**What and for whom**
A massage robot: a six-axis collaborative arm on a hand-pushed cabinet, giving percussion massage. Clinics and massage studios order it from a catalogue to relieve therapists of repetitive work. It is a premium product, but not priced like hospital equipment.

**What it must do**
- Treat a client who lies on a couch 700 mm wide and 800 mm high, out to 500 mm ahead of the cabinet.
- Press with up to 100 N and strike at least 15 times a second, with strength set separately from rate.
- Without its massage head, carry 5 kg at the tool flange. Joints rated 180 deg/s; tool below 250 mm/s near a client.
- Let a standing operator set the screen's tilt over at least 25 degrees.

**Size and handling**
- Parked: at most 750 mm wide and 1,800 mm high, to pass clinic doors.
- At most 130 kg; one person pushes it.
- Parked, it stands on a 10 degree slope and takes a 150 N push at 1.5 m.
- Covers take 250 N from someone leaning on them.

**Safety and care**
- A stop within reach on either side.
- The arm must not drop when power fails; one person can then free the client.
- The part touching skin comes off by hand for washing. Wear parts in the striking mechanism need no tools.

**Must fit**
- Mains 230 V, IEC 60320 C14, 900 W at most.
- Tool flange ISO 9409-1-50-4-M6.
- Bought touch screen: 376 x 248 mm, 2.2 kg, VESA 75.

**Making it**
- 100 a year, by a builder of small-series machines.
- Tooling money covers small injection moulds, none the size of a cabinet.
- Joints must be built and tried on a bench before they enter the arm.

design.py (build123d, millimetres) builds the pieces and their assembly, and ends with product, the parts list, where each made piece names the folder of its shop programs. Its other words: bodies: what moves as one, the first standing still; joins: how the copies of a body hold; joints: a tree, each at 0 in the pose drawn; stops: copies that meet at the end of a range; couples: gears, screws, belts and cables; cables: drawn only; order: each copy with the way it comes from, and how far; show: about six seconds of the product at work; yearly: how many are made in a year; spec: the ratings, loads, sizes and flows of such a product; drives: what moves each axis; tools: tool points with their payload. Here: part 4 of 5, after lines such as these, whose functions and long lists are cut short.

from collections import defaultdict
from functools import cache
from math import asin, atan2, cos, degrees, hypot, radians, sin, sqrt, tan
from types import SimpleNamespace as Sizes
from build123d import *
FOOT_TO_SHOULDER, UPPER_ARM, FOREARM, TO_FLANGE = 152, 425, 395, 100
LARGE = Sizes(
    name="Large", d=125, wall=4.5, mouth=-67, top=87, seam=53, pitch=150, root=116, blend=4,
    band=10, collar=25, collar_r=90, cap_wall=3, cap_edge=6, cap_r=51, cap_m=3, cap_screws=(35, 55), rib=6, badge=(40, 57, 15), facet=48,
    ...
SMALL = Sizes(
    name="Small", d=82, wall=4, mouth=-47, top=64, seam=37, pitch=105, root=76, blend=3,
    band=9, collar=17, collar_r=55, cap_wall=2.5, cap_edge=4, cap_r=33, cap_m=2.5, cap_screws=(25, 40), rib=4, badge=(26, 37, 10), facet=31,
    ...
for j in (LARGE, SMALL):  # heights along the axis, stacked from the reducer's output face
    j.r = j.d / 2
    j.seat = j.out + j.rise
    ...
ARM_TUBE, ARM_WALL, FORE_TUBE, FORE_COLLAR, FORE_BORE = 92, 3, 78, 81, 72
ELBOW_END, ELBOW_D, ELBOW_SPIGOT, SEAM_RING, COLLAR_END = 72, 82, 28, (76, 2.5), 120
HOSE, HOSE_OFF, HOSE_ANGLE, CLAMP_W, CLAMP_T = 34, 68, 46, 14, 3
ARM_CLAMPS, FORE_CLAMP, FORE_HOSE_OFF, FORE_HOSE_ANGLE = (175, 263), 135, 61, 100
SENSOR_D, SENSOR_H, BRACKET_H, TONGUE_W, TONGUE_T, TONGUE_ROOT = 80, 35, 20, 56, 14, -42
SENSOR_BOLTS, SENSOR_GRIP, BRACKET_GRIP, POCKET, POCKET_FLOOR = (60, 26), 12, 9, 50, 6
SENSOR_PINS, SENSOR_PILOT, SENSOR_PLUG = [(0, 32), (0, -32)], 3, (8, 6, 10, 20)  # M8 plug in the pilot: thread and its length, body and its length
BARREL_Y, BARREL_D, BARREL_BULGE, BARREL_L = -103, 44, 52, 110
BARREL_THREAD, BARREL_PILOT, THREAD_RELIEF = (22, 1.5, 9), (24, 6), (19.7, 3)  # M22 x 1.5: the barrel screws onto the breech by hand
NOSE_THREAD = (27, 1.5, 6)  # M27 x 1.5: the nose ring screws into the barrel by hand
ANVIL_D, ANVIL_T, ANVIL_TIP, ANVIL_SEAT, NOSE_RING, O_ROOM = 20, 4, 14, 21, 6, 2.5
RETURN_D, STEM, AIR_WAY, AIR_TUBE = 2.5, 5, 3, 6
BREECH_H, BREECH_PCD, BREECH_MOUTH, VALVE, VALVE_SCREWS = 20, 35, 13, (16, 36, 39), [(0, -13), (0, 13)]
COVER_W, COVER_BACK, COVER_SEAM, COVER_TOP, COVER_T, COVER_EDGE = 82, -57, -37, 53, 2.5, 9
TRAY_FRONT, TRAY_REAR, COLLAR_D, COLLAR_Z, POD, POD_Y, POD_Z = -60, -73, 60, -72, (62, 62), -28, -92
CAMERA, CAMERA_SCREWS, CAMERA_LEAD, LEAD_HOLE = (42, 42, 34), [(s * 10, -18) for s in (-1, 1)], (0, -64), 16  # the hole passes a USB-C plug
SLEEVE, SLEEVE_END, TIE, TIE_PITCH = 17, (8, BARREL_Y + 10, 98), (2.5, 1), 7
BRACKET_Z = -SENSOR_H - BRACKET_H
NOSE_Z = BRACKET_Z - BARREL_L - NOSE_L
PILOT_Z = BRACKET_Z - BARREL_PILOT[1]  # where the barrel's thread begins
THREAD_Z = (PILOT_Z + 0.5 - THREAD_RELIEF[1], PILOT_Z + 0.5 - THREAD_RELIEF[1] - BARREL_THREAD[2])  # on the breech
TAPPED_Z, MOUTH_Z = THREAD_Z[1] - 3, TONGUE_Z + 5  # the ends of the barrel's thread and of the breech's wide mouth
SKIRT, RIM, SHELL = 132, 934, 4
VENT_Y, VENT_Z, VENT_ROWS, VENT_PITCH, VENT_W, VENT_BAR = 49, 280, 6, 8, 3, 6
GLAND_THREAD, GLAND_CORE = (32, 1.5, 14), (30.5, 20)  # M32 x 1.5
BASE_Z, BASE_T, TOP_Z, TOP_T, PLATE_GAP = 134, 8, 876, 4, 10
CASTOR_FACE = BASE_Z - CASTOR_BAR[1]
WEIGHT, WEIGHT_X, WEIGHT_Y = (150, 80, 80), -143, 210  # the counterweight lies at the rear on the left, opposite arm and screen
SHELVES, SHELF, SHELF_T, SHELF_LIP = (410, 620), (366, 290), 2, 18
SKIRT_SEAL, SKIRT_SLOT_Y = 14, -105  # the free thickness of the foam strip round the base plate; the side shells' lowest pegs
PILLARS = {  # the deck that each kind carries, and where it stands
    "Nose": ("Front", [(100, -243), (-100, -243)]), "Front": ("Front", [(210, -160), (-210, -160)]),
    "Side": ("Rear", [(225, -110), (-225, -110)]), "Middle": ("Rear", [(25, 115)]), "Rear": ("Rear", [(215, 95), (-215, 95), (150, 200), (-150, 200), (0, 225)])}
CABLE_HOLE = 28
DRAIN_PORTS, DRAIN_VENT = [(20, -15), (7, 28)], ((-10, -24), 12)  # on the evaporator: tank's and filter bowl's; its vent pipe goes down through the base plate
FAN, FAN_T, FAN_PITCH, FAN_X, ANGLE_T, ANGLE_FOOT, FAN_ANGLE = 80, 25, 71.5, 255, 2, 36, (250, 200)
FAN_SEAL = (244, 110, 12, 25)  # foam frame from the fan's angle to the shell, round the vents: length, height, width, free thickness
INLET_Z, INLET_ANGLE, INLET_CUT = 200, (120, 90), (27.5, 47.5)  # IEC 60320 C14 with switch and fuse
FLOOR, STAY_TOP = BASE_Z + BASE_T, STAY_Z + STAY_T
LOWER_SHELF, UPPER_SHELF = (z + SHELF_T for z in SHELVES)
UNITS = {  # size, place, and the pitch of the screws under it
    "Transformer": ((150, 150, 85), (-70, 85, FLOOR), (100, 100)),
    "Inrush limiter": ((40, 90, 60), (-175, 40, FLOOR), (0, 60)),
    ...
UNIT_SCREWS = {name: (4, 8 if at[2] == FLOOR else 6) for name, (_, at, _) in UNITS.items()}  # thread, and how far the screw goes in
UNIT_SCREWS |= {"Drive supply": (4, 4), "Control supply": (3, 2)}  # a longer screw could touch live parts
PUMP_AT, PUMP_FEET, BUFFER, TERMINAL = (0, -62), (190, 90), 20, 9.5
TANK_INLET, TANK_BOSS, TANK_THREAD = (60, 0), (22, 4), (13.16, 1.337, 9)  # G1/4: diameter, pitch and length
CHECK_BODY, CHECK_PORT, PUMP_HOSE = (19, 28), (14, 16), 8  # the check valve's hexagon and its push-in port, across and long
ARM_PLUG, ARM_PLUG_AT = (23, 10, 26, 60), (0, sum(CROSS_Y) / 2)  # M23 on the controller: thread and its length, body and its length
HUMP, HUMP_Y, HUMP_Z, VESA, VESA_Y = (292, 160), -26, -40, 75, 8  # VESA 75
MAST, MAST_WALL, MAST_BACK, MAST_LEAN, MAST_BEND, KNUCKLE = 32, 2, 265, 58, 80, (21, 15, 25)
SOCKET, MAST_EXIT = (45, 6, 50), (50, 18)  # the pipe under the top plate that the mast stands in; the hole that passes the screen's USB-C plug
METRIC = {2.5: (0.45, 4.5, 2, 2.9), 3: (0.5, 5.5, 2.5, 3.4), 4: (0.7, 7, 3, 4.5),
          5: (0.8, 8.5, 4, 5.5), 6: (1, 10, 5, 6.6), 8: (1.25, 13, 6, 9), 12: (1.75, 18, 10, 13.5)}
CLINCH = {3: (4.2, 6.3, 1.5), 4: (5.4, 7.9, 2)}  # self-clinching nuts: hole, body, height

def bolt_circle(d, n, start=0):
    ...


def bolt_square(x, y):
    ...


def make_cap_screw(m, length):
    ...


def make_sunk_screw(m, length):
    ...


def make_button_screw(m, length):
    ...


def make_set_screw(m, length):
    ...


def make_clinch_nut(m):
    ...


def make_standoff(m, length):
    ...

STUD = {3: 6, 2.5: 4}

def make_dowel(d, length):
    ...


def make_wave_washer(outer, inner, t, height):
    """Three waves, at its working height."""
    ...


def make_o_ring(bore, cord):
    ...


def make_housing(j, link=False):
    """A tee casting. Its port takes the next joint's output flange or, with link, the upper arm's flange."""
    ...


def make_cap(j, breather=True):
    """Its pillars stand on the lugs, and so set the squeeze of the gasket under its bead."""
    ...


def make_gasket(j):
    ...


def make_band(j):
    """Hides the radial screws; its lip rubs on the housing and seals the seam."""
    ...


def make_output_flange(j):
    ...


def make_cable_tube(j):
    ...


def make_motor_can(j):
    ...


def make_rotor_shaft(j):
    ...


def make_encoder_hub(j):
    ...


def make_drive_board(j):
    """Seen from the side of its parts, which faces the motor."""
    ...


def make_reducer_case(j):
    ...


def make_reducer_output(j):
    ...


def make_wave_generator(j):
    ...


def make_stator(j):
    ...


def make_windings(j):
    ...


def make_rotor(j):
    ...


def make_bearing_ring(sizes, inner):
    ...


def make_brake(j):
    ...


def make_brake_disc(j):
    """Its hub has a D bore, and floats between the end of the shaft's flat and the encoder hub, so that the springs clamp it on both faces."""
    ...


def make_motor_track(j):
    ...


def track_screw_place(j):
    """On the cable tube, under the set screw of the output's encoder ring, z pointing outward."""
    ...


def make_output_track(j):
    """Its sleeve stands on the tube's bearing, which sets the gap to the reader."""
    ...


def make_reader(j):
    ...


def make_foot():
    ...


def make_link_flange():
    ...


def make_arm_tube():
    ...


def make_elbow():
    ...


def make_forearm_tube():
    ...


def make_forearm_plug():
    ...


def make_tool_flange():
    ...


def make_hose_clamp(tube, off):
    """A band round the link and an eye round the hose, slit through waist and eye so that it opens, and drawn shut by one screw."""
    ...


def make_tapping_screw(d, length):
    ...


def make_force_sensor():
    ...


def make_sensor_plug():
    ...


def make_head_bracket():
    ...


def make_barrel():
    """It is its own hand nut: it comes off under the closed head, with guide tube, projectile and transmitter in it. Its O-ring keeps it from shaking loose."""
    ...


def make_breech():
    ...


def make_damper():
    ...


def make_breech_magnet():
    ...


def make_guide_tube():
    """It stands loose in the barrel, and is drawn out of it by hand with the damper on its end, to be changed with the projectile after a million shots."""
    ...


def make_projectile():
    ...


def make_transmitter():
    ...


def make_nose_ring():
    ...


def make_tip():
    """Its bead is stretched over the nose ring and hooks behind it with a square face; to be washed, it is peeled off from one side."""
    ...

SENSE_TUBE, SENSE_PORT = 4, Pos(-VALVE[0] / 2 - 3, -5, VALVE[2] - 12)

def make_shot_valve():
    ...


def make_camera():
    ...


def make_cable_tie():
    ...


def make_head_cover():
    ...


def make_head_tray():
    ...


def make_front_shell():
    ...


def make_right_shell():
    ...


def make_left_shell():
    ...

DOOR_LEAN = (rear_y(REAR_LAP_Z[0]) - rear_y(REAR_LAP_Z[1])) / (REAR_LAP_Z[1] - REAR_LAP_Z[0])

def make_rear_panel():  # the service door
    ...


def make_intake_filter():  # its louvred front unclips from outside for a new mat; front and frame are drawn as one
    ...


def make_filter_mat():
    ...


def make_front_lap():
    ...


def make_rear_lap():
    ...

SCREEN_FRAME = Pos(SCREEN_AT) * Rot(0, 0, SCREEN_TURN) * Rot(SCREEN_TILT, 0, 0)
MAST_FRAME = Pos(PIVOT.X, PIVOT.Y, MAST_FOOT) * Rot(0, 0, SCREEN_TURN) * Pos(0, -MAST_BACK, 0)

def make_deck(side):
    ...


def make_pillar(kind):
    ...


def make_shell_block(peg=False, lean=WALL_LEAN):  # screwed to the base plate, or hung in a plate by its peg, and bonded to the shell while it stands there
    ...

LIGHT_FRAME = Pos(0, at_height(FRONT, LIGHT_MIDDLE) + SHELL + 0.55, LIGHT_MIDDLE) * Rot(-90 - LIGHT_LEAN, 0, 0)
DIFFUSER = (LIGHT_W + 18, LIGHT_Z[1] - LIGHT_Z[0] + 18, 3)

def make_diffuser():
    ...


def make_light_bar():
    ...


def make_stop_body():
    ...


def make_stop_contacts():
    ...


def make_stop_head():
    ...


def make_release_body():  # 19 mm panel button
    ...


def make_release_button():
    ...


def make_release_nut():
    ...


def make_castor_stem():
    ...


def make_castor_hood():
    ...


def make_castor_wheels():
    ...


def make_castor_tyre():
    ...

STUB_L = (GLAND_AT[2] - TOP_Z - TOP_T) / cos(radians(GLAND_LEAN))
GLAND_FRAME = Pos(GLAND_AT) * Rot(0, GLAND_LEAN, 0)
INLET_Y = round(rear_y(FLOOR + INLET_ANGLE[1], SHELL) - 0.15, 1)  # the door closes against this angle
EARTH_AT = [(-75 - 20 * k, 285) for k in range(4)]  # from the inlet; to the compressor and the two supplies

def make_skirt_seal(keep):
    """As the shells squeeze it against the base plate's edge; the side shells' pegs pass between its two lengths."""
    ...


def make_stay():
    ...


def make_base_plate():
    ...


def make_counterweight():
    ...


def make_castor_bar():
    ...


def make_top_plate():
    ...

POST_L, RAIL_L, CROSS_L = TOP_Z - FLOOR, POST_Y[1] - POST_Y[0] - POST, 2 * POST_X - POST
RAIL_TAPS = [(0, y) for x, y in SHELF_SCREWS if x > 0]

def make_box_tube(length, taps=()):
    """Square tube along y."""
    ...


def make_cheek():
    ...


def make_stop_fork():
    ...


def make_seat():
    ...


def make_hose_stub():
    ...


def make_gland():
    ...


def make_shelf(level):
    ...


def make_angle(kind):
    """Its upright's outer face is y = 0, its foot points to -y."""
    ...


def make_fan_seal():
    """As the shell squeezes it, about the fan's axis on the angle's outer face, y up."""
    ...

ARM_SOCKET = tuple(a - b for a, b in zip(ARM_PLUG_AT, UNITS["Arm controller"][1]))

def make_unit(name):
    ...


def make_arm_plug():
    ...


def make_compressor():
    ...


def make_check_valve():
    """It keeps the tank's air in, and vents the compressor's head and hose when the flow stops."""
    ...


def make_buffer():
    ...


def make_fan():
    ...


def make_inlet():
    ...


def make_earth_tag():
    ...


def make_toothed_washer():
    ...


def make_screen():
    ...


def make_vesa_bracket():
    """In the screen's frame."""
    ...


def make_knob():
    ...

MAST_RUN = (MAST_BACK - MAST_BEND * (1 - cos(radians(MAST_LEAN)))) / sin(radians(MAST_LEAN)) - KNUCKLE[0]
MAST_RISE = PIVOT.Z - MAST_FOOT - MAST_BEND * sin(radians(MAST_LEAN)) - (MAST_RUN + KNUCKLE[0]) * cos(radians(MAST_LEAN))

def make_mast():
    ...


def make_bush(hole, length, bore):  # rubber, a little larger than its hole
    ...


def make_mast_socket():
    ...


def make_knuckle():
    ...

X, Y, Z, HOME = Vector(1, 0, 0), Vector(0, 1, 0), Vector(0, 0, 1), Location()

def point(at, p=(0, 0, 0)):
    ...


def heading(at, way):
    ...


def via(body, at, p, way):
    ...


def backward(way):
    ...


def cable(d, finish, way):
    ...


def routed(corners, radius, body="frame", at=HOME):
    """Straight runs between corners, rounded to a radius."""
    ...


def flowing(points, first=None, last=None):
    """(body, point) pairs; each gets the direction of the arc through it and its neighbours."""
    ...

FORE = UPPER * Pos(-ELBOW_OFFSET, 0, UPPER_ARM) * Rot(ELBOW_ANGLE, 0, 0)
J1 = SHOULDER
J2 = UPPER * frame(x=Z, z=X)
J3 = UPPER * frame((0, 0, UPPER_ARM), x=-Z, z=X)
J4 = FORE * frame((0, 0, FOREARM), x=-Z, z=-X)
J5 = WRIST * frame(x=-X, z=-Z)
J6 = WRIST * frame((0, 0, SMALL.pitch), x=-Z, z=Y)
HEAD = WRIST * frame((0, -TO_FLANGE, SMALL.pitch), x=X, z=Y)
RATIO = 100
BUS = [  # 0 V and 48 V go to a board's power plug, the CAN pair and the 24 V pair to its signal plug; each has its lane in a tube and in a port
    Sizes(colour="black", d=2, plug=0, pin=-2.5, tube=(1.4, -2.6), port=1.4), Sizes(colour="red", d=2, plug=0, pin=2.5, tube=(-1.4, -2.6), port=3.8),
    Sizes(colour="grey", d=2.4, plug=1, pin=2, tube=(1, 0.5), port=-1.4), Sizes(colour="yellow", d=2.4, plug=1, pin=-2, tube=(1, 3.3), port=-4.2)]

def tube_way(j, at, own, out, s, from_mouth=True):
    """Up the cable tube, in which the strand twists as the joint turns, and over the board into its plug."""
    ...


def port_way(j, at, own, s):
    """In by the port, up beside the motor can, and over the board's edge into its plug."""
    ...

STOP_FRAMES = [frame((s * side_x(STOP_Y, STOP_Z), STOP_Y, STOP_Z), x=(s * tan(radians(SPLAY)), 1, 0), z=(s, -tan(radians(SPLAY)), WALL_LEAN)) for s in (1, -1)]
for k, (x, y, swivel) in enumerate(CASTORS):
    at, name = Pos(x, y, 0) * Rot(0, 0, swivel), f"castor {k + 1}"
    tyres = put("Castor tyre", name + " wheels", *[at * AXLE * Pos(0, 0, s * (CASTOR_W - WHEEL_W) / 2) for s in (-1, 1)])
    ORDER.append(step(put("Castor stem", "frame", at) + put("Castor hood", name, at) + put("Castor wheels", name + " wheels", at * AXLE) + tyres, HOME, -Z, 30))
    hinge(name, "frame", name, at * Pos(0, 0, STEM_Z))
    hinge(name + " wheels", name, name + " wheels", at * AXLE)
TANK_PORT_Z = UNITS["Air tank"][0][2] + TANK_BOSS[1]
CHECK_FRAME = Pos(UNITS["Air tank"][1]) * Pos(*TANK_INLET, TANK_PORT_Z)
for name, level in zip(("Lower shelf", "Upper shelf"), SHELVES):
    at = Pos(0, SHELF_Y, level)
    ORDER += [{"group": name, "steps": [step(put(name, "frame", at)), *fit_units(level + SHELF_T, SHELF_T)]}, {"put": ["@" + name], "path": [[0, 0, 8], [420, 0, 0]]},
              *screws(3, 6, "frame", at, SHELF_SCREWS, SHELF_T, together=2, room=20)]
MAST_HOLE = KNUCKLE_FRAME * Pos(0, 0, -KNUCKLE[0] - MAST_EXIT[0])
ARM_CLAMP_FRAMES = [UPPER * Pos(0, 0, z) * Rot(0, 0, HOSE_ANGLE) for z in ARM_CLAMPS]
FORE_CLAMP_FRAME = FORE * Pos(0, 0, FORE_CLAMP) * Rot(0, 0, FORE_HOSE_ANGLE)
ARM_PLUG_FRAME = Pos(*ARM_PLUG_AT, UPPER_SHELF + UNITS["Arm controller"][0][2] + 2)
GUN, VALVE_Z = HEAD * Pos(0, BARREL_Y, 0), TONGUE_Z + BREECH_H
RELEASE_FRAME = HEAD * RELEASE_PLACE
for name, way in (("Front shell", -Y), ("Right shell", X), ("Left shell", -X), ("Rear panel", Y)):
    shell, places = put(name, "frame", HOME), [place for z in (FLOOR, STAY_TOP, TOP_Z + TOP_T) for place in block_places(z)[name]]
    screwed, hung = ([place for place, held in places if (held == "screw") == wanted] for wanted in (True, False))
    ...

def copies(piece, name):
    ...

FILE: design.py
# ======== Cables
# Mains 230 V, 4 A, in two-core cables: inlet (fuse T 6.3 A, two-pole switch) -> inrush limiter -> isolating transformer (1 kVA) -> drive supply, control supply,
#   compressor (200 W). Earth: inlet -> a screw of its own on the base plate; from three more, to the compressor on its rubber buffers and to each supply.
# 48 V, 12.5 A: drive supply -> contacts of the safety relay -> arm controller (brake chopper, 15 A fuse, CAN master) -> M23 plug -> bus, from drive board to drive board
#   through each joint's tube, in 1.5 mm2 and XT30 plugs (15 A, 30 A for seconds) all the way. Each board feeds its motor (9.2 or 3.4 A; 13 or 5.6 A for seconds)
#   through a fuse and an MR30 plug (15 A). The controller caps the joints together at 550 W, less the losses, so that the mains stays under 900.
# 24 V, 6.5 A: control supply -> computer, network switch, fans, drain valve, evaporator, backup battery; computer -> screen, camera.
#   Backup battery -> safety relay -> dump valve; backup battery -> arm controller -> regulator, light bar, shot valve and the bus's 24 V pair (2 A each):
#   one core feeds each board's logic and encoder reader, and the force sensor at the bus's end; the other feeds the brakes (8 or 3.5 W, closed without power).
#   The force sensor and the controller terminate the CAN pair.
# Both stop buttons (two normally closed channels each) trip the safety relay, as a mains failure does: the air is vented, the drives brake the arm, and 0.3 s later
#   the relay cuts the 48 V and the brakes' core. Logic, encoders and force sensor stay on. It closes again only on a reset from the screen, through the controller.
#   A board whose 48 V falls under 40 shuts its brake at once, without waiting for the relay: after a mains failure the drive supply doesn't last the 0.3 s. Only the release button overrides this.
#   The release button sits under the hand that grips the head. While it is held after a stop, the battery feeds the brakes' core (1.5 A) and all six boards open their
#   brakes, so that one person lifts the arm away, with about 130 N. A board shuts its brake again when its encoder sees the joint sink, so the arm can't fall.
# Each board reads a thermistor in its motor's winding, and one at its bridge.
# Air, 1 to 4 bar as set on the screen, 24 l/min: compressor -> check valve -> tank -> proportional regulator -> hose -> shot valve -> guide tube; the exhaust comes back to the
#   regulator's silencer, and a thin tube brings it the pressure at the valve. Water: tank -> timed drain valve, throttled to 0.55 l/s of free air -> closed evaporator;
#   filter bowl -> evaporator. Its diffusers take the speed out of the blow, and its vent leads under the cart. The check valve vents the compressor at each stop, so that it starts unloaded.
# Cooling: in through the door's two filters, down over both shelves and the compressor, and out through the fans, whose seals close round the side vents. Foam closes the base plate's edge.
# The air tubes and the leads of valve, camera and release button run on inside the hose and its sleeves, where they are not drawn
def terminal(name, k=0):
    """A unit's k-th terminal from its middle."""
    (w, d, h), (x, y, z), _ = UNITS[name]
    return x + TERMINAL * k, y + d / 2 - 2, z + 0.55 * h + 9


def wire(d, colour, *corners):
    cable(d, colour + " plastic", routed(corners, 3.2 * d))


def behind(p, y):
    return p[0], y, p[2]


def pair(d, first, *middle):
    """The two wires of a DC supply, side by side."""
    *middle, last = middle
    for colour, off in (("red", -0.6 * d), ("black", 0.6 * d)):
        wire(d, colour, Vector(first) + X * off, *[Vector(p) + (X + Y) * off for p in middle], Vector(last) + X * off)


def link(a, b, y):
    """From one terminal back to the wiring space behind the shelves, and forward to another."""
    return a, behind(a, y), behind(b, y), b


INLET_BACK, COIL_TOP, PUMP_TOP, TANK_TOP = INLET_Y - 28, FLOOR + UNITS["Transformer"][0][2], FLOOR + BUFFER + 150, FLOOR + UNITS["Air tank"][0][2]
RISE_Y, TAG_Z, RELAY_TOP = WEIGHT_Y + WEIGHT[1] / 2 + 8, FLOOR + 3, UPPER_SHELF + UNITS["Safety relay"][0][2]
a, b = terminal("Inrush limiter", -1), terminal("Inrush limiter", 1)
wire(7, "black", (0, INLET_BACK, INLET_Z), (0, RISE_Y + 4, INLET_Z), (0, RISE_Y + 4, 275), (-60, 112, 275), (a[0], 112, 275), behind(a, 112), a)
wire(7, "black", b, behind(b, 110), (b[0], 110, 255), (-110, 100, 255), (-110, 100, COIL_TOP))
(x, y), *others = EARTH_AT
wire(3, "green", (-8, INLET_BACK, INLET_Z - 15), (-8, RISE_Y, INLET_Z - 15), (x, RISE_Y, INLET_Z - 15), (x, RISE_Y, TAG_Z), (x, y - 15, TAG_Z))
a, b = terminal("Control supply", -4), terminal("Drive supply", -4)
for (x, y), way in zip(others, (((-70, 4, 245), (-70, 4, FLOOR + BUFFER + 58), (-70, PUMP_AT[1] + 48, FLOOR + BUFFER + 58)), (behind(a, 180), a), (behind(b, 180), b))):
    wire(3, "green", (x, y - 15, TAG_Z), (x, RISE_Y, TAG_Z), (x, RISE_Y, 245), *way)
for k, name in enumerate(("Drive supply", "Control supply")):
    end = terminal(name, -3)
    wire(5, "black", (-100 + 55 * k, 60, COIL_TOP), (-100 + 55 * k, 60, 365), (end[0], 165, 365), behind(end, 165), end)
wire(5, "black", (-60, 45, COIL_TOP), (-60, 45, 345), (-40, -50, 345), (-40, -50, PUMP_TOP))
for d, first, last, y in (
        (3, ("Drive supply", 3), ("Safety relay", -1), 178), (3, ("Safety relay", 0), ("Arm controller", 6), 150), (1.8, ("Control supply", 0), ("Backup battery", -3), 134),
        (1.8, ("Backup battery", 1), ("Safety relay", 1), 160), (1.8, ("Backup battery", -1), ("Arm controller", 4), 142), (1.8, ("Control supply", 2), ("Network switch", 1), 168),
        (1.8, ("Control supply", 3), ("Computer", 4), 152)):
    pair(d, *link(terminal(*first), terminal(*last), y))
wire(4, "grey", *link(terminal("Arm controller", 2), terminal("Network switch", 0), 190))
wire(4, "grey", *link(terminal("Computer", 0), terminal("Network switch", -1), 140))
wire(3, "grey", *link(terminal("Arm controller", 8), (138, 82, 500), 136))  # the regulator's set pressure and its reading
wire(4, "grey", (52, -75, RELAY_TOP), (52, -75, 750), (15, -60, 750), (15, -60, ARM_PLUG_FRAME.position.Z - 2))  # the relay's state and reset, and the brakes' core
for k, s in enumerate((1, -1)):
    x, button = terminal("Safety relay", s)[0], point(STOP_FRAMES[k], (0, 0, -47))
    wire(4, "yellow", (x, -130, RELAY_TOP), (x, -130, button[2]), (s * 140, button[1], button[2]), button)
    a, fan = terminal("Control supply", -1 - k), (s * (FAN_X - 14), VENT_Y + 20)
    pair(1.6, a, behind(a, 140), (a[0], 140, 355), (s * 140, 105, 355), (*fan, 355), (*fan, VENT_Z + FAN / 2))
a, b = terminal("Control supply", 4), terminal("Control supply", 1)
pair(1.6, a, behind(a, 140), (a[0], 140, 240), (110, 25, 240), (110, 25, FLOOR + UNITS["Drain valve"][0][2]))
pair(1.6, b, behind(b, 140), (b[0], 140, FLOOR + 7), (60, 140, FLOOR + 7))  # evaporator
bar = point(LIGHT_FRAME, (0, -140, DIFFUSER[2] + 10))
pair(1.6, (0, UNITS["Arm controller"][1][1] - 122.5, 655), (0, -200, 655), behind(bar, -240), bar)
pair(1.6, (70, -70, RELAY_TOP), (70, -70, 745), (110, 138, 745), (110, 138, 490), (110, 82, 490))  # dump valve
a = point(CHECK_FRAME, (0, 0, CHECK_BODY[1]))
wire(PUMP_HOSE, "blue", (a[0], PUMP_AT[1], PUMP_TOP), (a[0], PUMP_AT[1], 350), (*a[:2], 350), a)
wire(8, "blue", (-20, -185, TANK_TOP), (-20, -185, 380), (128, 165, 380), (128, 165, 480), (128, 82, 480))
wire(AIR_TUBE, "white", *[(x, y, FLOOR + 12) for x, y in ((0, -177), (0, -150), (68, -100), (68, 25), (90, 25))])  # water: to the drain valve, and on to the evaporator
(_, _, h), at, _ = UNITS["Evaporator"]
a, b = (point(Pos(at), (*port, h)) for port in DRAIN_PORTS)
wire(AIR_TUBE, "white", (130, 25, FLOOR + 12), (152, 25, FLOOR + 12), (152, 25, 228), (*a[:2], 228), a)
wire(SENSE_TUBE, "white", (b[0], 70, 433), (*b[:2], 433), b)  # from the filter bowl
SUPPLY, EXHAUST, SENSE, CAMERA_WAY, VALVE_WAY, RELEASE_WAY = (  # up the stub
    [point(GLAND_FRAME, (x, y, z)) for z in (-STUB_L - 42, 6)] for x, y in ((0, -5.5), (0, 5.5), (0, 0), (-6, 0), (6, 0), (6.5, 4.5)))
wire(AIR_TUBE, "blue", (110, 22, 490), (110, -24, 490), (110, -24, 548), (215, -24, 548), (215, -24, 780), *SUPPLY)
wire(AIR_TUBE, "white", (122, 22, 490), (122, -12, 490), (122, -12, 560), (215, -12, 560), (215, -12, 780), *EXHAUST)
wire(SENSE_TUBE, "white", (134, 22, 490), (134, 0, 490), (134, 0, 572), (215, 0, 572), (215, 0, 780), *SENSE)
a = terminal("Computer", -4)
wire(5, "black", a, behind(a, 150), (a[0], 150, 775), (110, -20, 785), *CAMERA_WAY)
a = terminal("Arm controller", 0)
wire(3, "black", a, behind(a, 120), (a[0], 120, 790), (125, -5, 795), *VALVE_WAY)
a = terminal("Arm controller", -3)
wire(3, "grey", a, behind(a, 126), (a[0], 126, 800), (125, 4, 803), *RELEASE_WAY)
a = terminal("Computer", -2)
cable(4, "black plastic", [*routed([a, behind(a, 150), (a[0], 150, 760), point(MAST_FRAME, (7, 0, -60)), point(MAST_FRAME, (7, 0, 60))], 13),
                           via("frame", MAST_FRAME, (0, 0, MAST_RISE), Z), via("frame", MAST_HOLE, (0, 0, MAST_EXIT[0] - MAST_RUN), Z), via("frame", MAST_HOLE, (0, 2, -17), Z),
                           via("frame", MAST_HOLE, (0, 1 - MAST / 2, 0), -Y), via("screen", SCREEN_FRAME, (-22, -80, -88), (-1, -0.5, 1.5)), via("screen", SCREEN_FRAME, (-45, -75, HUMP_Z), Z)])

for s in BUS:  # loose strands, so that they twist. Each run is a lead of its own, whose plugs pass the tubes
    start = point(ARM_PLUG_FRAME, (*s.tube, ARM_PLUG[3]))
    runs = [routed([start, (*start[:2], 905), point(J1, (*s.tube, -110))], 18) + tube_way(LARGE, J1, "shoulder", "frame", s),
            backward(port_way(LARGE, J1, "shoulder", s)) + tube_way(LARGE, J2, "upper arm", "shoulder", s, False),
            backward(port_way(LARGE, J2, "upper arm", s)) + port_way(LARGE, J3, "upper arm", s),
            backward(tube_way(LARGE, J3, "upper arm", "forearm", s)) + [via("forearm", FORE, (0, s.port, ELBOW_END - 20), Z)] + port_way(SMALL, J4, "forearm", s),
            backward(tube_way(SMALL, J4, "forearm", "wrist 1", s, False)) + port_way(SMALL, J5, "wrist 1", s),
            backward(tube_way(SMALL, J5, "wrist 1", "wrist 2", s, False)) + port_way(SMALL, J6, "wrist 2", s),
            backward(tube_way(SMALL, J6, "wrist 2", "head", s)) + [via("head", J6, (*s.tube, SENSOR_PILOT + SENSOR_PLUG[3] - TO_FLANGE), -Z)]]
    for way in runs[:-1] if s.colour == "red" else runs:  # the 48 V ends at the last board
        cable(s.d, s.colour + " plastic", way)

EYES = [via("upper arm", at, (HOSE_OFF, 0, z), Z) for at in ARM_CLAMP_FRAMES for z in (0, CLAMP_W)]
FORE_EYE = [via("forearm", FORE_CLAMP_FRAME, (FORE_HOSE_OFF, 0, z), Z) for z in (-20, CLAMP_W + 20)]
HOSE_END = ("wrist 1", (10, -262, 1596))
cable(HOSE, "grey plastic", [
    *flowing([("frame", point(GLAND_FRAME, (0, 0, 8))), ("frame", (186, -2, 1041)), ("frame", (258, 10, 1006)), ("frame", (336, -45, 944)), ("frame", (324, -122, 976)),
              ("upper arm", (258, -106, 1050)), ("upper arm", (216, -70, 1116)), ("upper arm", EYES[0][1])], heading(GLAND_FRAME, Z), EYES[0][2]), *EYES[1:-1],
    *flowing([("upper arm", EYES[-1][1]), ("upper arm", (140, 105, 1258)), ("upper arm", (55, 148, 1292)), ("forearm", (0, 192, 1385)), ("forearm", (2, 120, 1470)),
              ("forearm", FORE_EYE[0][1])], EYES[-1][2], FORE_EYE[0][2]),
    *flowing([("forearm", FORE_EYE[1][1]), ("forearm", (14, -170, 1566)), HOSE_END], FORE_EYE[1][2], -Y)])
cable(SLEEVE, "grey fabric", [*flowing([HOSE_END, ("wrist 1", (20, -330, 1598)), ("head", (67, -390, 1608)), ("head", (118, -440, 1574)),
                                        ("head", point(HEAD * Pos(SLEEVE_END), (0, 0, 2 * TIE_PITCH)))], -Y, -Z), via("head", HEAD, SLEEVE_END, -Z)])
cable(16, "grey fabric", flowing([HOSE_END, ("wrist 1", (22, -335, 1585)), ("head", (52, -400, 1542)), ("head", point(HEAD, (-18, BARREL_Y + 10, COVER_TOP - 8)))], -Y, (0.3, -0.2, -1)))
for colour, dx, y in (("#1a9ad0 plastic", -3, -5), ("clear", 3, 5)):
    cable(AIR_TUBE, colour, [via("head", HEAD, (SLEEVE_END[0] + dx, *SLEEVE_END[1:]), -Z), via("head", GUN, (0, y, VALVE_Z + VALVE[2] + 14), -Z), via("head", GUN, (0, y, VALVE_Z + VALVE[2] + 2), -Z)])
cable(SENSE_TUBE, "clear", flowing([HOSE_END, ("wrist 1", (24, -335, 1592)), ("head", (72, -398, 1578)), ("head", point(GUN, (-14, 0, 85))),
                                    ("head", point(GUN * Pos(0, 0, VALVE_Z) * SENSE_PORT, (0, 0, 2)))], -Y, -Z))
cable(3, "black plastic", [*flowing([HOSE_END, ("wrist 1", (16, -340, 1570)), ("head", (46, -408, 1528)), ("head", point(GUN, (-27, 3, COVER_TOP)))], -Y, -Z),
                           *routed([point(GUN, p) for p in ((-27, 3, 20), (-27, 5, 0), (-VALVE[0] / 2, 5, 0))], 10, "head")])
cable(3, "black plastic", routed([point(HEAD, p) for p in ((-18, BARREL_Y + 10, COVER_TOP - 8), (*CAMERA_LEAD, 0), (*CAMERA_LEAD, -66), (0, POD_Y - CAMERA[1] / 2, -66))], 10, "head"))
for colour, tab, turn in (("red", 4.75, -43), ("black", -4.75, -47)):  # from the release button's outer tabs up into the sleeve
    cable(1.6, colour + " plastic", routed([*(point(RELEASE_FRAME, p) for p in ((tab, 0, -36), (tab, 0, turn), (30, 0, turn))), point(HEAD, (-18, BARREL_Y + 10, COVER_TOP - 8))], 5, "head"))


if __name__ == "__main__":
    assembly = Compound(children=[
        *copies(make_base_plate(), "Base plate"),  # Base plate
        *copies(make_counterweight(), "Counterweight"),  # Counterweight
        *copies(make_castor_bar(), "Castor bar"),  # Castor bar
        *copies(make_top_plate(), "Top plate"),  # Top plate
        *copies(make_box_tube(POST_L), "Post"),  # Post
        *copies(make_box_tube(RAIL_L, RAIL_TAPS), "Shelf rail"),  # Shelf rail
        *copies(make_box_tube(RAIL_L), "Top rail"),  # Top rail
        *copies(make_box_tube(CROSS_L), "Cross rail"),  # Cross rail
        *copies(make_cheek(), "Seat cheek"),  # Seat cheek
        *copies(make_seat(), "Arm seat"),  # Arm seat
        *copies(make_hose_stub(), "Hose stub"),  # Hose stub
        *copies(make_mast_socket(), "Mast socket"),  # Mast socket

        *copies(make_stop_fork(), "Stop fork"),  # Stop fork
        *copies(make_stay(), "Shell stay"),  # Shell stay
        *copies(make_bush(CABLE_HOLE, TOP_T - 0.5, 24), "Plate bush"),  # Plate bush
        *copies(make_castor_tyre(), "Castor tyre"),  # Castor tyre
        *copies(make_castor_stem(), "Castor stem"),  # Castor stem
        *copies(make_castor_hood(), "Castor hood"),  # Castor hood
        *copies(make_castor_wheels(), "Castor wheels"),  # Castor wheels
        *copies(make_unit("Transformer"), "Transformer"),  # Transformer
        *copies(make_unit("Inrush limiter"), "Inrush limiter"),  # Inrush limiter
        *copies(make_unit("Air tank"), "Air tank"),  # Air tank
        *copies(make_check_valve(), "Check valve"),  # Check valve
        *copies(make_unit("Drain valve"), "Drain valve"),  # Drain valve
        *copies(make_unit("Evaporator"), "Evaporator"),  # Evaporator
        *copies(make_buffer(), "Rubber buffer"),  # Rubber buffer
        *copies(make_compressor(), "Compressor"),  # Compressor
        *copies(make_toothed_washer(), "Toothed washer"),  # Toothed washer
        *copies(make_earth_tag(), "Earth tag"),  # Earth tag
        *copies(make_angle("Fan"), "Fan angle"),  # Fan angle
        *copies(make_clinch_nut(4), "Clinch nut M4"),  # Clinch nut M4
        *copies(make_fan(), "Fan"),  # Fan
        *copies(make_fan_seal(), "Fan seal"),  # Fan seal
        *copies(make_angle("Inlet"), "Inlet angle"),  # Inlet angle
        *copies(make_clinch_nut(3), "Clinch nut M3"),  # Clinch nut M3
        *copies(make_inlet(), "Mains inlet"),  # Mains inlet
        *copies(make_shelf(SHELVES[0]), "Lower shelf"),  # Lower shelf
        *copies(make_unit("Drive supply"), "Drive supply"),  # Drive supply
        *copies(make_unit("Control supply"), "Control supply"),  # Control supply
        *copies(make_unit("Backup battery"), "Backup battery"),  # Backup battery
        *copies(make_unit("Air regulator"), "Air regulator"),  # Air regulator
        *copies(make_shelf(SHELVES[1]), "Upper shelf"),  # Upper shelf
        *copies(make_unit("Arm controller"), "Arm controller"),  # Arm controller
        *copies(make_arm_plug(), "Arm plug"),  # Arm plug
        *copies(make_unit("Computer"), "Computer"),  # Computer
        *copies(make_unit("Safety relay"), "Safety relay"),  # Safety relay
        *copies(make_unit("Network switch"), "Network switch"),  # Network switch
        *copies(make_foot(), "Arm foot"),  # Arm foot
        *copies(make_mast(), "Screen mast"),  # Screen mast
        *copies(make_knuckle(), "Screen knuckle"),  # Screen knuckle
        *copies(make_bush(MAST_EXIT[1], 6, 15), "Grommet"),  # Grommet
        *copies(make_deck("Rear"), "Rear deck"),  # Rear deck
        *copies(make_pillar("Side"), "Side pillar"),  # Side pillar
        *copies(make_pillar("Middle"), "Middle pillar"),  # Middle pillar
        *copies(make_pillar("Rear"), "Rear pillar"),  # Rear pillar
        *copies(make_release_body(), "Release button"),  # Release button
        *copies(make_release_button(), "Release button cap"),  # Release button cap
        *copies(make_release_nut(), "Release button nut"),  # Release button nut
        *copies(make_reducer_case(LARGE), "Large reducer case"),  # Large reducer case
        *copies(make_reducer_output(LARGE), "Large reducer output"),  # Large reducer output
        *copies(make_wave_generator(LARGE), "Large wave generator"),  # Large wave generator
        *copies(make_rotor_shaft(LARGE), "Large rotor shaft"),  # Large rotor shaft
        *copies(make_rotor(LARGE), "Large rotor"),  # Large rotor
        *copies(make_motor_can(LARGE), "Large motor can"),  # Large motor can
        *copies(make_stator(LARGE), "Large stator"),  # Large stator
        *copies(make_windings(LARGE), "Large windings"),  # Large windings
        *copies(make_bearing_ring(LARGE.bearing, inner=False), "Large bearing outer ring"),  # Large bearing outer ring
        *copies(make_bearing_ring(LARGE.bearing, inner=True), "Large bearing inner ring"),  # Large bearing inner ring
        *copies(make_wave_washer(*LARGE.washer), "Large wave washer"),  # Large wave washer
        *copies(make_brake(LARGE), "Large brake"),  # Large brake
        *copies(make_brake_disc(LARGE), "Large brake disc"),  # Large brake disc
        *copies(make_encoder_hub(LARGE), "Large encoder hub"),  # Large encoder hub
        *copies(make_bearing_ring(LARGE.tube_bearing, inner=False), "Large tube bearing outer ring"),  # Large tube bearing outer ring
        *copies(make_bearing_ring(LARGE.tube_bearing, inner=True), "Large tube bearing inner ring"),  # Large tube bearing inner ring
        *copies(make_motor_track(LARGE), "Large motor encoder ring"),  # Large motor encoder ring
        *copies(make_reader(LARGE), "Large encoder reader"),  # Large encoder reader
        *copies(make_housing(LARGE), "Base housing"),  # Base housing
        *copies(make_output_flange(LARGE), "Large output flange"),  # Large output flange
        *copies(make_cable_tube(LARGE), "Large cable tube"),  # Large cable tube
        *copies(make_output_track(LARGE), "Large output encoder ring"),  # Large output encoder ring
        *copies(make_drive_board(LARGE), "Large drive board"),  # Large drive board
        *copies(make_cap(LARGE), "Large cap"),  # Large cap
        *copies(make_gasket(LARGE), "Large cap gasket"),  # Large cap gasket
        *copies(make_housing(LARGE, link=True), "Arm housing"),  # Arm housing
        *copies(make_band(LARGE), "Large seam band"),  # Large seam band
        *copies(make_link_flange(), "Upper arm flange"),  # Upper arm flange
        *copies(make_arm_tube(), "Upper arm tube"),  # Upper arm tube
        *copies(make_hose_clamp(ARM_TUBE, HOSE_OFF), "Upper arm hose clamp"),  # Upper arm hose clamp
        *copies(make_elbow(), "Elbow"),  # Elbow
        *copies(make_forearm_tube(), "Forearm tube"),  # Forearm tube
        *copies(make_forearm_plug(), "Forearm plug"),  # Forearm plug
        *copies(make_hose_clamp(FORE_TUBE, FORE_HOSE_OFF), "Forearm hose clamp"),  # Forearm hose clamp
        *copies(make_o_ring(*SEAM_RING), "Elbow seam ring"),  # Elbow seam ring
        *copies(make_reducer_case(SMALL), "Small reducer case"),  # Small reducer case
        *copies(make_reducer_output(SMALL), "Small reducer output"),  # Small reducer output
        *copies(make_wave_generator(SMALL), "Small wave generator"),  # Small wave generator
        *copies(make_rotor_shaft(SMALL), "Small rotor shaft"),  # Small rotor shaft
        *copies(make_rotor(SMALL), "Small rotor"),  # Small rotor
        *copies(make_motor_can(SMALL), "Small motor can"),  # Small motor can
        *copies(make_stator(SMALL), "Small stator"),  # Small stator
        *copies(make_windings(SMALL), "Small windings"),  # Small windings
        *copies(make_bearing_ring(SMALL.bearing, inner=False), "Small bearing outer ring"),  # Small bearing outer ring
        *copies(make_bearing_ring(SMALL.bearing, inner=True), "Small bearing inner ring"),  # Small bearing inner ring
        *copies(make_wave_washer(*SMALL.washer), "Small wave washer"),  # Small wave washer
        *copies(make_brake(SMALL), "Small brake"),  # Small brake
        *copies(make_brake_disc(SMALL), "Small brake disc"),  # Small brake disc
        *copies(make_encoder_hub(SMALL), "Small encoder hub"),  # Small encoder hub
        *copies(make_bearing_ring(SMALL.tube_bearing, inner=False), "Small tube bearing outer ring"),  # Small tube bearing outer ring
        *copies(make_bearing_ring(SMALL.tube_bearing, inner=True), "Small tube bearing inner ring"),  # Small tube bearing inner ring
        *copies(make_motor_track(SMALL), "Small motor encoder ring"),  # Small motor encoder ring
        *copies(make_reader(SMALL), "Small encoder reader"),  # Small encoder reader
        *copies(make_housing(SMALL), "Wrist housing"),  # Wrist housing
        *copies(make_output_flange(SMALL), "Small output flange"),  # Small output flange
        *copies(make_cable_tube(SMALL), "Small cable tube"),  # Small cable tube
        *copies(make_output_track(SMALL), "Small output encoder ring"),  # Small output encoder ring
        *copies(make_drive_board(SMALL), "Small drive board"),  # Small drive board
        *copies(make_cap(SMALL), "Small cap"),  # Small cap
        *copies(make_gasket(SMALL), "Small cap gasket"),  # Small cap gasket
        *copies(make_band(SMALL), "Small seam band"),  # Small seam band
        *copies(make_deck("Front"), "Front deck"),  # Front deck
        *copies(make_pillar("Nose"), "Nose pillar"),  # Nose pillar
        *copies(make_pillar("Front"), "Front pillar"),  # Front pillar
        *copies(make_tool_flange(), "Tool flange"),  # Tool flange
        *copies(make_force_sensor(), "Force sensor"),  # Force sensor
        *copies(make_sensor_plug(), "Sensor plug"),  # Sensor plug
        *copies(make_breech(), "Breech"),  # Breech
        *copies(make_guide_tube(), "Guide tube"),  # Guide tube
        *copies(make_barrel(), "Barrel"),  # Barrel
        *copies(make_tip(), "Soft tip"),  # Soft tip
        *copies(make_projectile(), "Projectile"),  # Projectile
        *copies(make_transmitter(), "Transmitter"),  # Transmitter
        *copies(make_breech_magnet(), "Breech magnet"),  # Breech magnet
        *copies(make_damper(), "Damper"),  # Damper
        *copies(make_o_ring(ANVIL_TIP, 3), "Transmitter O-ring"),  # Transmitter O-ring
        *copies(make_head_bracket(), "Head bracket"),  # Head bracket
        *copies(make_camera(), "Camera"),  # Camera
        *copies(make_o_ring(BARREL_PILOT[0], 2), "Chamber O-ring"),  # Chamber O-ring
        *copies(make_nose_ring(), "Nose ring"),  # Nose ring
        *copies(make_o_ring(4, 1.5), "Valve O-ring"),  # Valve O-ring
        *copies(make_shot_valve(), "Shot valve"),  # Shot valve
        *copies(make_head_tray(), "Head tray"),  # Head tray
        *copies(make_head_cover(), "Head cover"),  # Head cover
        *copies(make_cable_tie(), "Cable tie"),  # Cable tie
        *copies(make_vesa_bracket(), "Screen bracket"),  # Screen bracket
        *copies(make_gland(), "Hose gland"),  # Hose gland
        *copies(make_screen(), "Touch screen"),  # Touch screen
        *copies(make_knob(), "Screen knob"),  # Screen knob
        *copies(make_front_shell(), "Front shell"),  # Front shell
        *copies(make_shell_block(), "Shell block"),  # Shell block
        *copies(make_diffuser(), "Light diffuser"),  # Light diffuser
        *copies(make_light_bar(), "Light bar"),  # Light bar
        *copies(make_stop_body(), "Stop button"),  # Stop button
        *copies(make_stop_head(), "Stop button head"),  # Stop button head
        *copies(make_stop_contacts(), "Stop contacts"),  # Stop contacts
        *copies(make_right_shell(), "Right shell"),  # Right shell
        *copies(make_left_shell(), "Left shell"),  # Left shell
        *copies(make_rear_panel(), "Rear panel"),  # Rear panel
        *copies(make_shell_block(peg=True), "Peg block"),  # Peg block
        *copies(make_shell_block(peg=True, lean=DOOR_LEAN), "Door block"),  # Door block
        *copies(make_front_lap(), "Front lap"),  # Front lap
        *copies(make_rear_lap(), "Rear lap"),  # Rear lap
        *copies(make_skirt_seal(Keep.BOTTOM), "Front skirt seal"),  # Front skirt seal
        *copies(make_skirt_seal(Keep.TOP), "Rear skirt seal"),  # Rear skirt seal
        *copies(make_intake_filter(), "Intake filter"),  # Intake filter
        *copies(make_filter_mat(), "Filter mat"),  # Filter mat
        *copies(make_button_screw(4, 10), "Button screw M4x10"),  # Button screw M4x10
        *copies(make_cap_screw(2.5, 6), "Cap screw M2.5x6, thread lock"),  # Cap screw M2.5x6, thread lock
        *copies(make_cap_screw(2.5, 16), "Cap screw M2.5x16, thread lock"),  # Cap screw M2.5x16, thread lock
        *copies(make_cap_screw(2.5, 20), "Cap screw M2.5x20, thread lock"),  # Cap screw M2.5x20, thread lock
        *copies(make_cap_screw(2.5, 25), "Cap screw M2.5x25"),  # Cap screw M2.5x25
        *copies(make_cap_screw(2.5, 40), "Cap screw M2.5x40"),  # Cap screw M2.5x40
        *copies(make_cap_screw(3, 4), "Cap screw M3x4, thread lock"),  # Cap screw M3x4, thread lock
        *copies(make_cap_screw(3, 6), "Cap screw M3x6, thread lock"),  # Cap screw M3x6, thread lock
        *copies(make_cap_screw(3, 8), "Cap screw M3x8, thread lock"),  # Cap screw M3x8, thread lock
        *copies(make_cap_screw(3, 10), "Cap screw M3x10, thread lock"),  # Cap screw M3x10, thread lock
        *copies(make_cap_screw(3, 16), "Cap screw M3x16, thread lock"),  # Cap screw M3x16, thread lock
        *copies(make_cap_screw(3, 20), "Cap screw M3x20, thread lock"),  # Cap screw M3x20, thread lock
        *copies(make_cap_screw(3, 25), "Cap screw M3x25, thread lock"),  # Cap screw M3x25, thread lock
        *copies(make_cap_screw(3, 35), "Cap screw M3x35"),  # Cap screw M3x35
        *copies(make_cap_screw(3, 45), "Cap screw M3x45, thread lock"),  # Cap screw M3x45, thread lock
        *copies(make_cap_screw(3, 55), "Cap screw M3x55"),  # Cap screw M3x55
        *copies(make_cap_screw(4, 6), "Cap screw M4x6, thread lock"),  # Cap screw M4x6, thread lock
        *copies(make_cap_screw(4, 8), "Cap screw M4x8"),  # Cap screw M4x8
        *copies(make_cap_screw(4, 8), "Cap screw M4x8, thread lock"),  # Cap screw M4x8, thread lock
        *copies(make_cap_screw(4, 12), "Cap screw M4x12"),  # Cap screw M4x12
        *copies(make_cap_screw(4, 12), "Cap screw M4x12, thread lock"),  # Cap screw M4x12, thread lock
        *copies(make_cap_screw(4, 16), "Cap screw M4x16, thread lock"),  # Cap screw M4x16, thread lock
        *copies(make_cap_screw(4, 20), "Cap screw M4x20, thread lock"),  # Cap screw M4x20, thread lock
        *copies(make_cap_screw(4, 25), "Cap screw M4x25"),  # Cap screw M4x25
        *copies(make_cap_screw(4, 30), "Cap screw M4x30"),  # Cap screw M4x30
        *copies(make_cap_screw(4, 30), "Cap screw M4x30, thread lock"),  # Cap screw M4x30, thread lock
        *copies(make_cap_screw(5, 16), "Cap screw M5x16, thread lock"),  # Cap screw M5x16, thread lock
        *copies(make_cap_screw(6, 10), "Cap screw M6x10, thread lock"),  # Cap screw M6x10, thread lock
        *copies(make_cap_screw(6, 20), "Cap screw M6x20, thread lock"),  # Cap screw M6x20, thread lock
        *copies(make_cap_screw(6, 45), "Cap screw M6x45, thread lock"),  # Cap screw M6x45, thread lock
        *copies(make_cap_screw(8, 25), "Cap screw M8x25, thread lock"),  # Cap screw M8x25, thread lock
        *copies(make_sunk_screw(3, 6), "Countersunk screw M3x6, thread lock"),  # Countersunk screw M3x6, thread lock
        *copies(make_sunk_screw(3, 8), "Countersunk screw M3x8"),  # Countersunk screw M3x8
        *copies(make_sunk_screw(3, 8), "Countersunk screw M3x8, thread lock"),  # Countersunk screw M3x8, thread lock
        *copies(make_sunk_screw(4, 10), "Countersunk screw M4x10, thread lock"),  # Countersunk screw M4x10, thread lock
        *copies(make_dowel(3, 10), "Dowel 3x10"),  # Dowel 3x10
        *copies(make_dowel(4, 6), "Dowel 4x6"),  # Dowel 4x6
        *copies(make_dowel(4, 8), "Dowel 4x8"),  # Dowel 4x8
        *copies(make_dowel(6, 12), "Dowel 6x12"),  # Dowel 6x12
        *copies(make_dowel(8, 24), "Dowel 8x24"),  # Dowel 8x24
        *copies(make_set_screw(2.5, 4), "Set screw M2.5x4, thread lock"),  # Set screw M2.5x4, thread lock
        *copies(make_set_screw(6, 6), "Set screw M6x6, thread lock"),  # Set screw M6x6, thread lock
        *copies(make_standoff(2.5, 8), "Standoff M2.5x8"),  # Standoff M2.5x8
        *copies(make_standoff(2.5, 22), "Standoff M2.5x22"),  # Standoff M2.5x22
        *copies(make_standoff(3, 10), "Standoff M3x10"),  # Standoff M3x10
        *copies(make_standoff(3, 35), "Standoff M3x35"),  # Standoff M3x35
        *copies(make_tapping_screw(2.9, 19), "Tapping screw 2.9x19"),  # Tapping screw 2.9x19
        *copies(make_tapping_screw(2.9, 25), "Tapping screw 2.9x25"),  # Tapping screw 2.9x25
        *copies(make_tapping_screw(4.2, 16), "Tapping screw 4.2x16"),  # Tapping screw 4.2x16
    ])


def made(name, material, finish, **more):
    return {name: {"folder": name.lower().replace(" ", "_"), "material": material, "finish": finish, **more}}


def bought(name, what, material, finish, grams, *threads, **more):
    return {name: {"bought": what, "material": material, "finish": finish, "grams": grams, **more, **({"threads": [t for ts in threads for t in ts]} if threads else {})}}


def thread(points, m, z0, z1, male=False, pitch=None):
    return [{"male": male, "d": m, "pitch": pitch or METRIC[m][0], "from": [round(x, 3), round(y, 3), z0], "to": [round(x, 3), round(y, 3), z1]} for x, y in points]


WHITE, SHELL_WHITE, IVORY, SLATE, FRAME_PAINT, BLACK = "#ececee paint", "#dfe2e2 paint", "#e9e9e0 paint", "#4d5266 paint", "dark grey paint", "black plastic"
ALU, CAST, STEEL, ONE = "aluminium 6061-T6", "aluminium A356", "mild steel S235", [(0, 0)]
PIECES = {}
for j, gear, motor, brake, washer, grams in (
        (LARGE, "67 N m, bore 29", "85 x 13, bore 51, 48 V, 1.4 N m", "2.4 N m, 24 V 8 W", "6004, 41.6 x 35 x 0.5, 75 N", (1428, 420, 200, 164, 168, 120, 25, 310, 25, 16, 24, 10, 5.4, 1.56)),
        (SMALL, "24 N m, bore 19", "60 x 10, bore 33, 48 V, 0.5 N m", "0.3 N m, 24 V 3.5 W", "6704, 26.6 x 22.6 x 0.3, 30 N", (540, 165, 100, 68, 70, 54, 5.4, 70, 10, 7, 11, 5, 3.4, 0.37))):
    n, gear, motor = j.name, f"strain wave reducer, hollow unit {j.gear}, {RATIO} to 1, {gear}, cobot input", f"frameless torque motor {motor}, with a thermistor in its winding"
    bearing, tube_bearing = ("thin section ball bearing {} x {} x {}".format(*sizes) for sizes in (j.bearing, j.tube_bearing))
    brake, encoder = f"hollow spring-applied brake {brake}, {j.brake} x {j.brake_h}", f"absolute magnetic encoder, two rings {j.track} and reader, 19 bit"
    clamp = [{"male": False, "d": 2.5, "pitch": 0.45, "from": point(track_screw_place(j), (0, 0, j.track / 2 - 4 - j.tube / 2)), "to": point(track_screw_place(j))}]
    for entry in (
            made(f"{n} cap", "ABS", "#ececee plastic"), made(f"{n} cap gasket", "foam", "#c9cbcd foam"), made(f"{n} seam band", "silicone", "#6f7780 rubber"),
            *[made(f"{n} {name}", ALU, "aluminium") for name in ("output flange", "motor can", "encoder hub")], made(f"{n} rotor shaft", "aluminium 7075-T6", "aluminium"),
            made(f"{n} cable tube", "stainless steel 304", "stainless steel"), made(f"{n} drive board", "FR4", "green"),
            bought(f"{n} reducer case", gear, "alloy steel", "grey steel", grams[0]),
            bought(f"{n} reducer output", gear, "bearing steel", "bright steel", grams[1], thread(bolt_circle(j.out_pcd, j.n), j.m, j.out, j.out + 2 * j.m)),
            bought(f"{n} wave generator", gear, "alloy steel", "bright steel", grams[2], thread(bolt_circle(j.in_pcd, j.in_n), j.in_m, j.input, j.input - 5.5)),
            bought(f"{n} stator", motor, "laminated silicon steel", "steel", grams[3]), bought(f"{n} windings", motor, "copper, potted", "copper", grams[4]),
            bought(f"{n} rotor", motor, "steel ring with neodymium magnets", "nickel", grams[5]),
            *[bought(f"{n} {name} {ring} ring", what, "bearing steel", "bright steel", round(whole * share, 1))
              for name, what, whole in (("bearing", bearing, grams[6]), ("tube bearing", tube_bearing + ", shielded", grams[12])) for ring, share in (("outer", 0.6), ("inner", 0.4))],
            bought(f"{n} wave washer", f"wave spring washer for bearing {washer}", "spring steel", "bright steel", grams[13], flexible=True),
            bought(f"{n} brake", brake, "steel", "blackened steel", grams[7]), bought(f"{n} brake disc", brake, "steel", "steel", grams[8]),
            bought(f"{n} motor encoder ring", encoder + ": motor ring", "steel", "blackened steel", grams[9]),
            bought(f"{n} output encoder ring", encoder + ": output ring", "steel", "blackened steel", grams[10], clamp),
            bought(f"{n} encoder reader", encoder + ": reader", "FR4", "blue plastic", grams[11])):
        PIECES |= entry
    for length in j.posts:
        PIECES |= bought(f"Standoff M{j.post_m}x{length}", f"male-female hexagon standoff M{j.post_m} x {length}", "brass", "brass", length / 6,
                         thread(ONE, j.post_m, 0, -STUD[j.post_m], True), thread(ONE, j.post_m, length, length - min(length - 1, 7)))
for name, what, finish, grams in (
        ("Transformer", "toroidal isolating transformer 230 V to 230 V, 1000 VA, with thermal fuse", BLACK, 7500), ("Air tank", "air tank 1.6 l, 10 bar, with relief valve and drain port", "blue paint", 1400),
        ("Inrush limiter", "inrush current limiter 230 V 16 A, with bypass relay", "grey plastic", 160), ("Drain valve", "timed condensate drain, solenoid valve 24 V 4 W with a 0.8 seat and strainer", "brass", 200),
        ("Evaporator", "closed condensate evaporator 0.2 l with diffusers and vent pipe, 24 V 15 W, self-limiting, with thermal fuse", "aluminium", 220),
        ("Backup battery", "DC backup unit 24 V 5 A, with 30 Wh battery, charger, protection and thermistor", "grey paint", 1000),
        ("Drive supply", "enclosed power supply 48 V 600 W, 12.5 A", "aluminium", 950), ("Control supply", "enclosed power supply 24 V 150 W, 6.5 A", "aluminium", 480),
        ("Air regulator", "air filter and proportional regulator 1 to 5 bar with pressure sensor and dump valve 24 V", "grey plastic", 600), ("Arm controller", "motion controller 48 V, CAN master with brake chopper", "grey paint", 2100),
        ("Computer", "fanless vision computer 24 V 40 W", "black paint", 900), ("Safety relay", "two-channel safety relay 24 V with delayed contacts and 48 V 20 A contactor", "yellow plastic", 400),
        ("Network switch", "Ethernet switch, 5 ports, 24 V 3 W", "blue paint", 300)):
    PIECES |= bought(name, what, "steel", finish, grams, thread(bolt_square(*UNITS[name][2]), UNIT_SCREWS[name][0], 0, UNIT_SCREWS[name][1] + 1))
PIECES["Arm controller"]["threads"] += thread([ARM_SOCKET], ARM_PLUG[0], UNITS["Arm controller"][0][2] + ARM_PLUG[1] + 2, UNITS["Arm controller"][0][2], True, 1)
PIECES["Air tank"]["threads"] += thread([TANK_INLET], TANK_THREAD[0], TANK_PORT_Z, TANK_PORT_Z - TANK_THREAD[2] - 2, False, TANK_THREAD[1])
RELEASE, INTAKE = "panel push button 19 mm, momentary, flush, 5 A", "snap-in enclosure filter 148 x 148 with a G3 mat, changed from outside"
CASTOR, STOP = "twin-wheel castor 100, 119 high, M12 x 15, brake, 100 kg", "emergency stop button 22 mm, 30 mm head, twist release"
for entry in (
        *[made(name, CAST, WHITE) for name in ("Base housing", "Arm housing", "Wrist housing", "Elbow")],
        *[made(name, ALU, WHITE) for name in ("Arm foot", "Upper arm flange", "Upper arm tube", "Forearm tube", "Forearm plug")],
        *[made(name, ALU, "aluminium") for name in ("Tool flange", "Head bracket")], made("Screen bracket", ALU, "black paint"),
        made("Barrel", ALU, "aluminium", threads=thread(ONE, BARREL_THREAD[0], PILOT_Z, TAPPED_Z, False, BARREL_THREAD[1])
             + thread(ONE, NOSE_THREAD[0], NOSE_Z, NOSE_Z + NOSE_THREAD[2] + 1, False, NOSE_THREAD[1])),
        made("Nose ring", ALU, "aluminium", threads=thread(ONE, NOSE_THREAD[0], NOSE_Z + NOSE_THREAD[2], NOSE_Z + 1.5, True, NOSE_THREAD[1])),
        made("Breech", ALU, "aluminium", threads=thread(ONE, BARREL_THREAD[0], *THREAD_Z[::-1], True, BARREL_THREAD[1])),
        made("Guide tube", "stainless steel 304", "stainless steel"), *[made(name, "stainless steel 420", "stainless steel") for name in ("Projectile", "Transmitter")],
        made("Soft tip", "silicone", "#0a72c4 rubber"), made("Head cover", "PA12", IVORY), made("Head tray", "PA12", IVORY),
        made("Upper arm hose clamp", "PA12", "white plastic"), made("Forearm hose clamp", "PA12", "white plastic"),
        *[made(name, "ABS", SHELL_WHITE) for name in ("Front shell", "Right shell", "Left shell", "Rear panel")], made("Front deck", "ABS", SLATE), made("Rear deck", "ABS", SLATE),
        *[made(name, "ABS", "white plastic") for name in ("Shell block", "Peg block", "Door block", "Front lap", "Rear lap", *(f"{kind} pillar" for kind in PILLARS))], made("Light diffuser", "acrylic", "#b9bdc0 plastic"),
        *[made(name, STEEL, FRAME_PAINT) for name in ("Base plate", "Castor bar", "Counterweight", "Top plate", "Post", "Shelf rail", "Top rail", "Cross rail", "Seat cheek", "Arm seat", "Stop fork", "Shell stay", "Hose stub", "Mast socket", "Screen mast", "Screen knuckle")],
        {f"Clinch nut M{m}": {"bought": f"CLINCH M{m}"} for m in CLINCH},
        *[made(name, "aluminium 5052-H32", "aluminium") for name in ("Lower shelf", "Upper shelf", "Fan angle")], made("Inlet angle", "galvanised steel DX51D", "zinc steel"),
        bought("Castor stem", CASTOR, "steel", "#3d4654 plastic", 150, thread(ONE, 12, CASTOR_FACE + 15, CASTOR_FACE, True)), bought("Castor hood", CASTOR, "PA6", "#c9cbc8 plastic", 260),
        bought("Castor wheels", CASTOR, "PA6", "#d5d7d6 plastic", 220), bought("Castor tyre", CASTOR, "polyurethane", "#45464a plastic", 35),
        bought("Compressor", "oil-free piston compressor 230 V 200 W, 6 bar, with pressure switch and thermal cut-out", "aluminium", "aluminium", 4800),
        bought("Check valve", "self-unloading check valve G1/4 with sealing ring, push-in 8, 10 bar, with silencer", "brass", "brass", 65, thread(ONE, TANK_THREAD[0], -TANK_THREAD[2], 0, True, TANK_THREAD[1])),
        bought("Rubber buffer", "rubber buffer mount 20 x 20 M6, stud and tapped hole", "steel and rubber", "black rubber", 20, thread(ONE, 6, -BASE_T - 2, 0, True), thread(ONE, 6, BUFFER, BUFFER - 7)),
        bought("Earth tag", "ring terminal M4, 1.5 mm2", "copper", "tin", 1), bought("Fan", "axial fan 80 x 80 x 25, 24 V 2 W", "PBT", BLACK, 80),
        bought("Mains inlet", "filtered IEC C14 mains inlet socket, 230 V 10 A, with two-pole switch and fuse", "PA6", BLACK, 35),
        bought("Force sensor", "six-axis force and torque sensor 80, 200 N and 20 N m, 24 V, CAN, ISO 9409-1-50-4-M6", "aluminium", "aluminium", 320, thread(bolt_square(*SENSOR_BOLTS), 5, -SENSOR_H, 9 - SENSOR_H),
               thread(ONE, SENSOR_PLUG[0], SENSOR_PILOT, SENSOR_PILOT - SENSOR_PLUG[1] - 1, False, 1)),
        bought("Sensor plug", "short cable plug M8, 4 pins, 30 V 3 A", "brass, nickel plated", "nickel", 5, thread(ONE, SENSOR_PLUG[0], -SENSOR_PLUG[1], 0, True, 1)),
        bought("Arm plug", "hybrid cable plug M23, 2 x 28 A and 4 signal pins", "zinc, nickel plated", "nickel", 110, thread(ONE, ARM_PLUG[0], 0, ARM_PLUG[1] + 1, False, 1)),
        bought("Release button", RELEASE, "stainless steel 304", "stainless steel", 21.6, thread(ONE, 19, 0, -16, True, 1)), bought("Release button cap", RELEASE, "stainless steel 304", "stainless steel", 3.6),
        bought("Release button nut", RELEASE, "nickel brass", "nickel", 4.2, thread(ONE, 19, -2, -5, False, 1)),
        bought("Fan seal", "self-adhesive foam frame {} x {}, {} wide, {} thick".format(*FAN_SEAL), "polyurethane foam", "black foam", 6),
        *[bought(f"{end} skirt seal", f"self-adhesive foam strip {BASE_T} wide, {SKIRT_SEAL} thick", "polyurethane foam", "black foam", 4) for end in ("Front", "Rear")],
        bought("Intake filter", INTAKE, "ABS", "#dfe2e2 plastic", 105), bought("Filter mat", INTAKE, "polyester felt", "white fabric", 3),
        bought("Cable tie", "cable tie 2.5 x 100, nylon, 80 N", "pa66", "grey plastic", 0.3, flexible=True),
        bought("Camera", "depth camera 42 x 42, USB 5 V", "aluminium", "dark grey paint", 70, thread(CAMERA_SCREWS, 3, BRACKET_Z, BRACKET_Z - 6)),
        bought("Shot valve", "fast solenoid valve 3/2, 24 V 3 W, 30 Hz, for a sub-base", "aluminium", BLACK, 60),
        bought("Touch screen", "touch screen 15.6 inch, USB-C 20 V 15 W, VESA 75", "ABS", "#15181c plastic", 2200, thread([(x, y + VESA_Y) for x, y in bolt_square(VESA, VESA)], 4, HUMP_Z, HUMP_Z + 8)),
        bought("Screen knob", "fluted knob 30, M8x25 stud", "PA6", BLACK, 25, thread(ONE, 8, -25, 0, True)), bought("Hose gland", "conduit fitting M32 x 1.5 for corrugated hose 34", "PA6", BLACK, 35, thread(ONE, GLAND_THREAD[0], -12, 0, True, GLAND_THREAD[1])),
        bought("Breech magnet", "neodymium magnet N42, 8 x 3 with a 3 bore, magnetised along", "neodymium", "nickel", 1), bought("Damper", "rubber washer 8 x 4 x 3, 90 Shore A", "NBR rubber", "black rubber", 0.14),
        bought("Plate bush", "rubber grommet for a 28 hole, bore 24", "EPDM rubber", "black rubber", 2.2),
        bought("Grommet", "rubber grommet for an 18 hole, bore 15", "EPDM rubber", "black rubber", 1.1), bought("Toothed washer", "toothed lock washer DIN 6798 A 4.3", "spring steel", "zinc steel", 0.1),
        bought("Light bar", "LED bar 300, 24 V 4 W", "aluminium", "aluminium", 60),
        bought("Stop button", STOP, "zinc", "chrome", 25, thread(ONE, 22, -SHELL - 12, 0, True, 1.5)), bought("Stop button head", STOP, "aluminium", "#b01c22 plastic", 10),
        bought("Stop contacts", "contact block 2 NC with fixing ring M22, for an emergency stop", "PA6", BLACK, 25, thread(ONE, 22, -SHELL, -SHELL - 13, False, 1.5)),
        {"Elbow seam ring": {"bought": "ORING {}x{}".format(*SEAM_RING)}, "Transmitter O-ring": {"bought": f"ORING {ANVIL_TIP}x3"}, "Chamber O-ring": {"bought": f"ORING {BARREL_PILOT[0]}x2"},
         "Valve O-ring": {"bought": "ORING 4x1.5"}}):
    PIECES |= entry
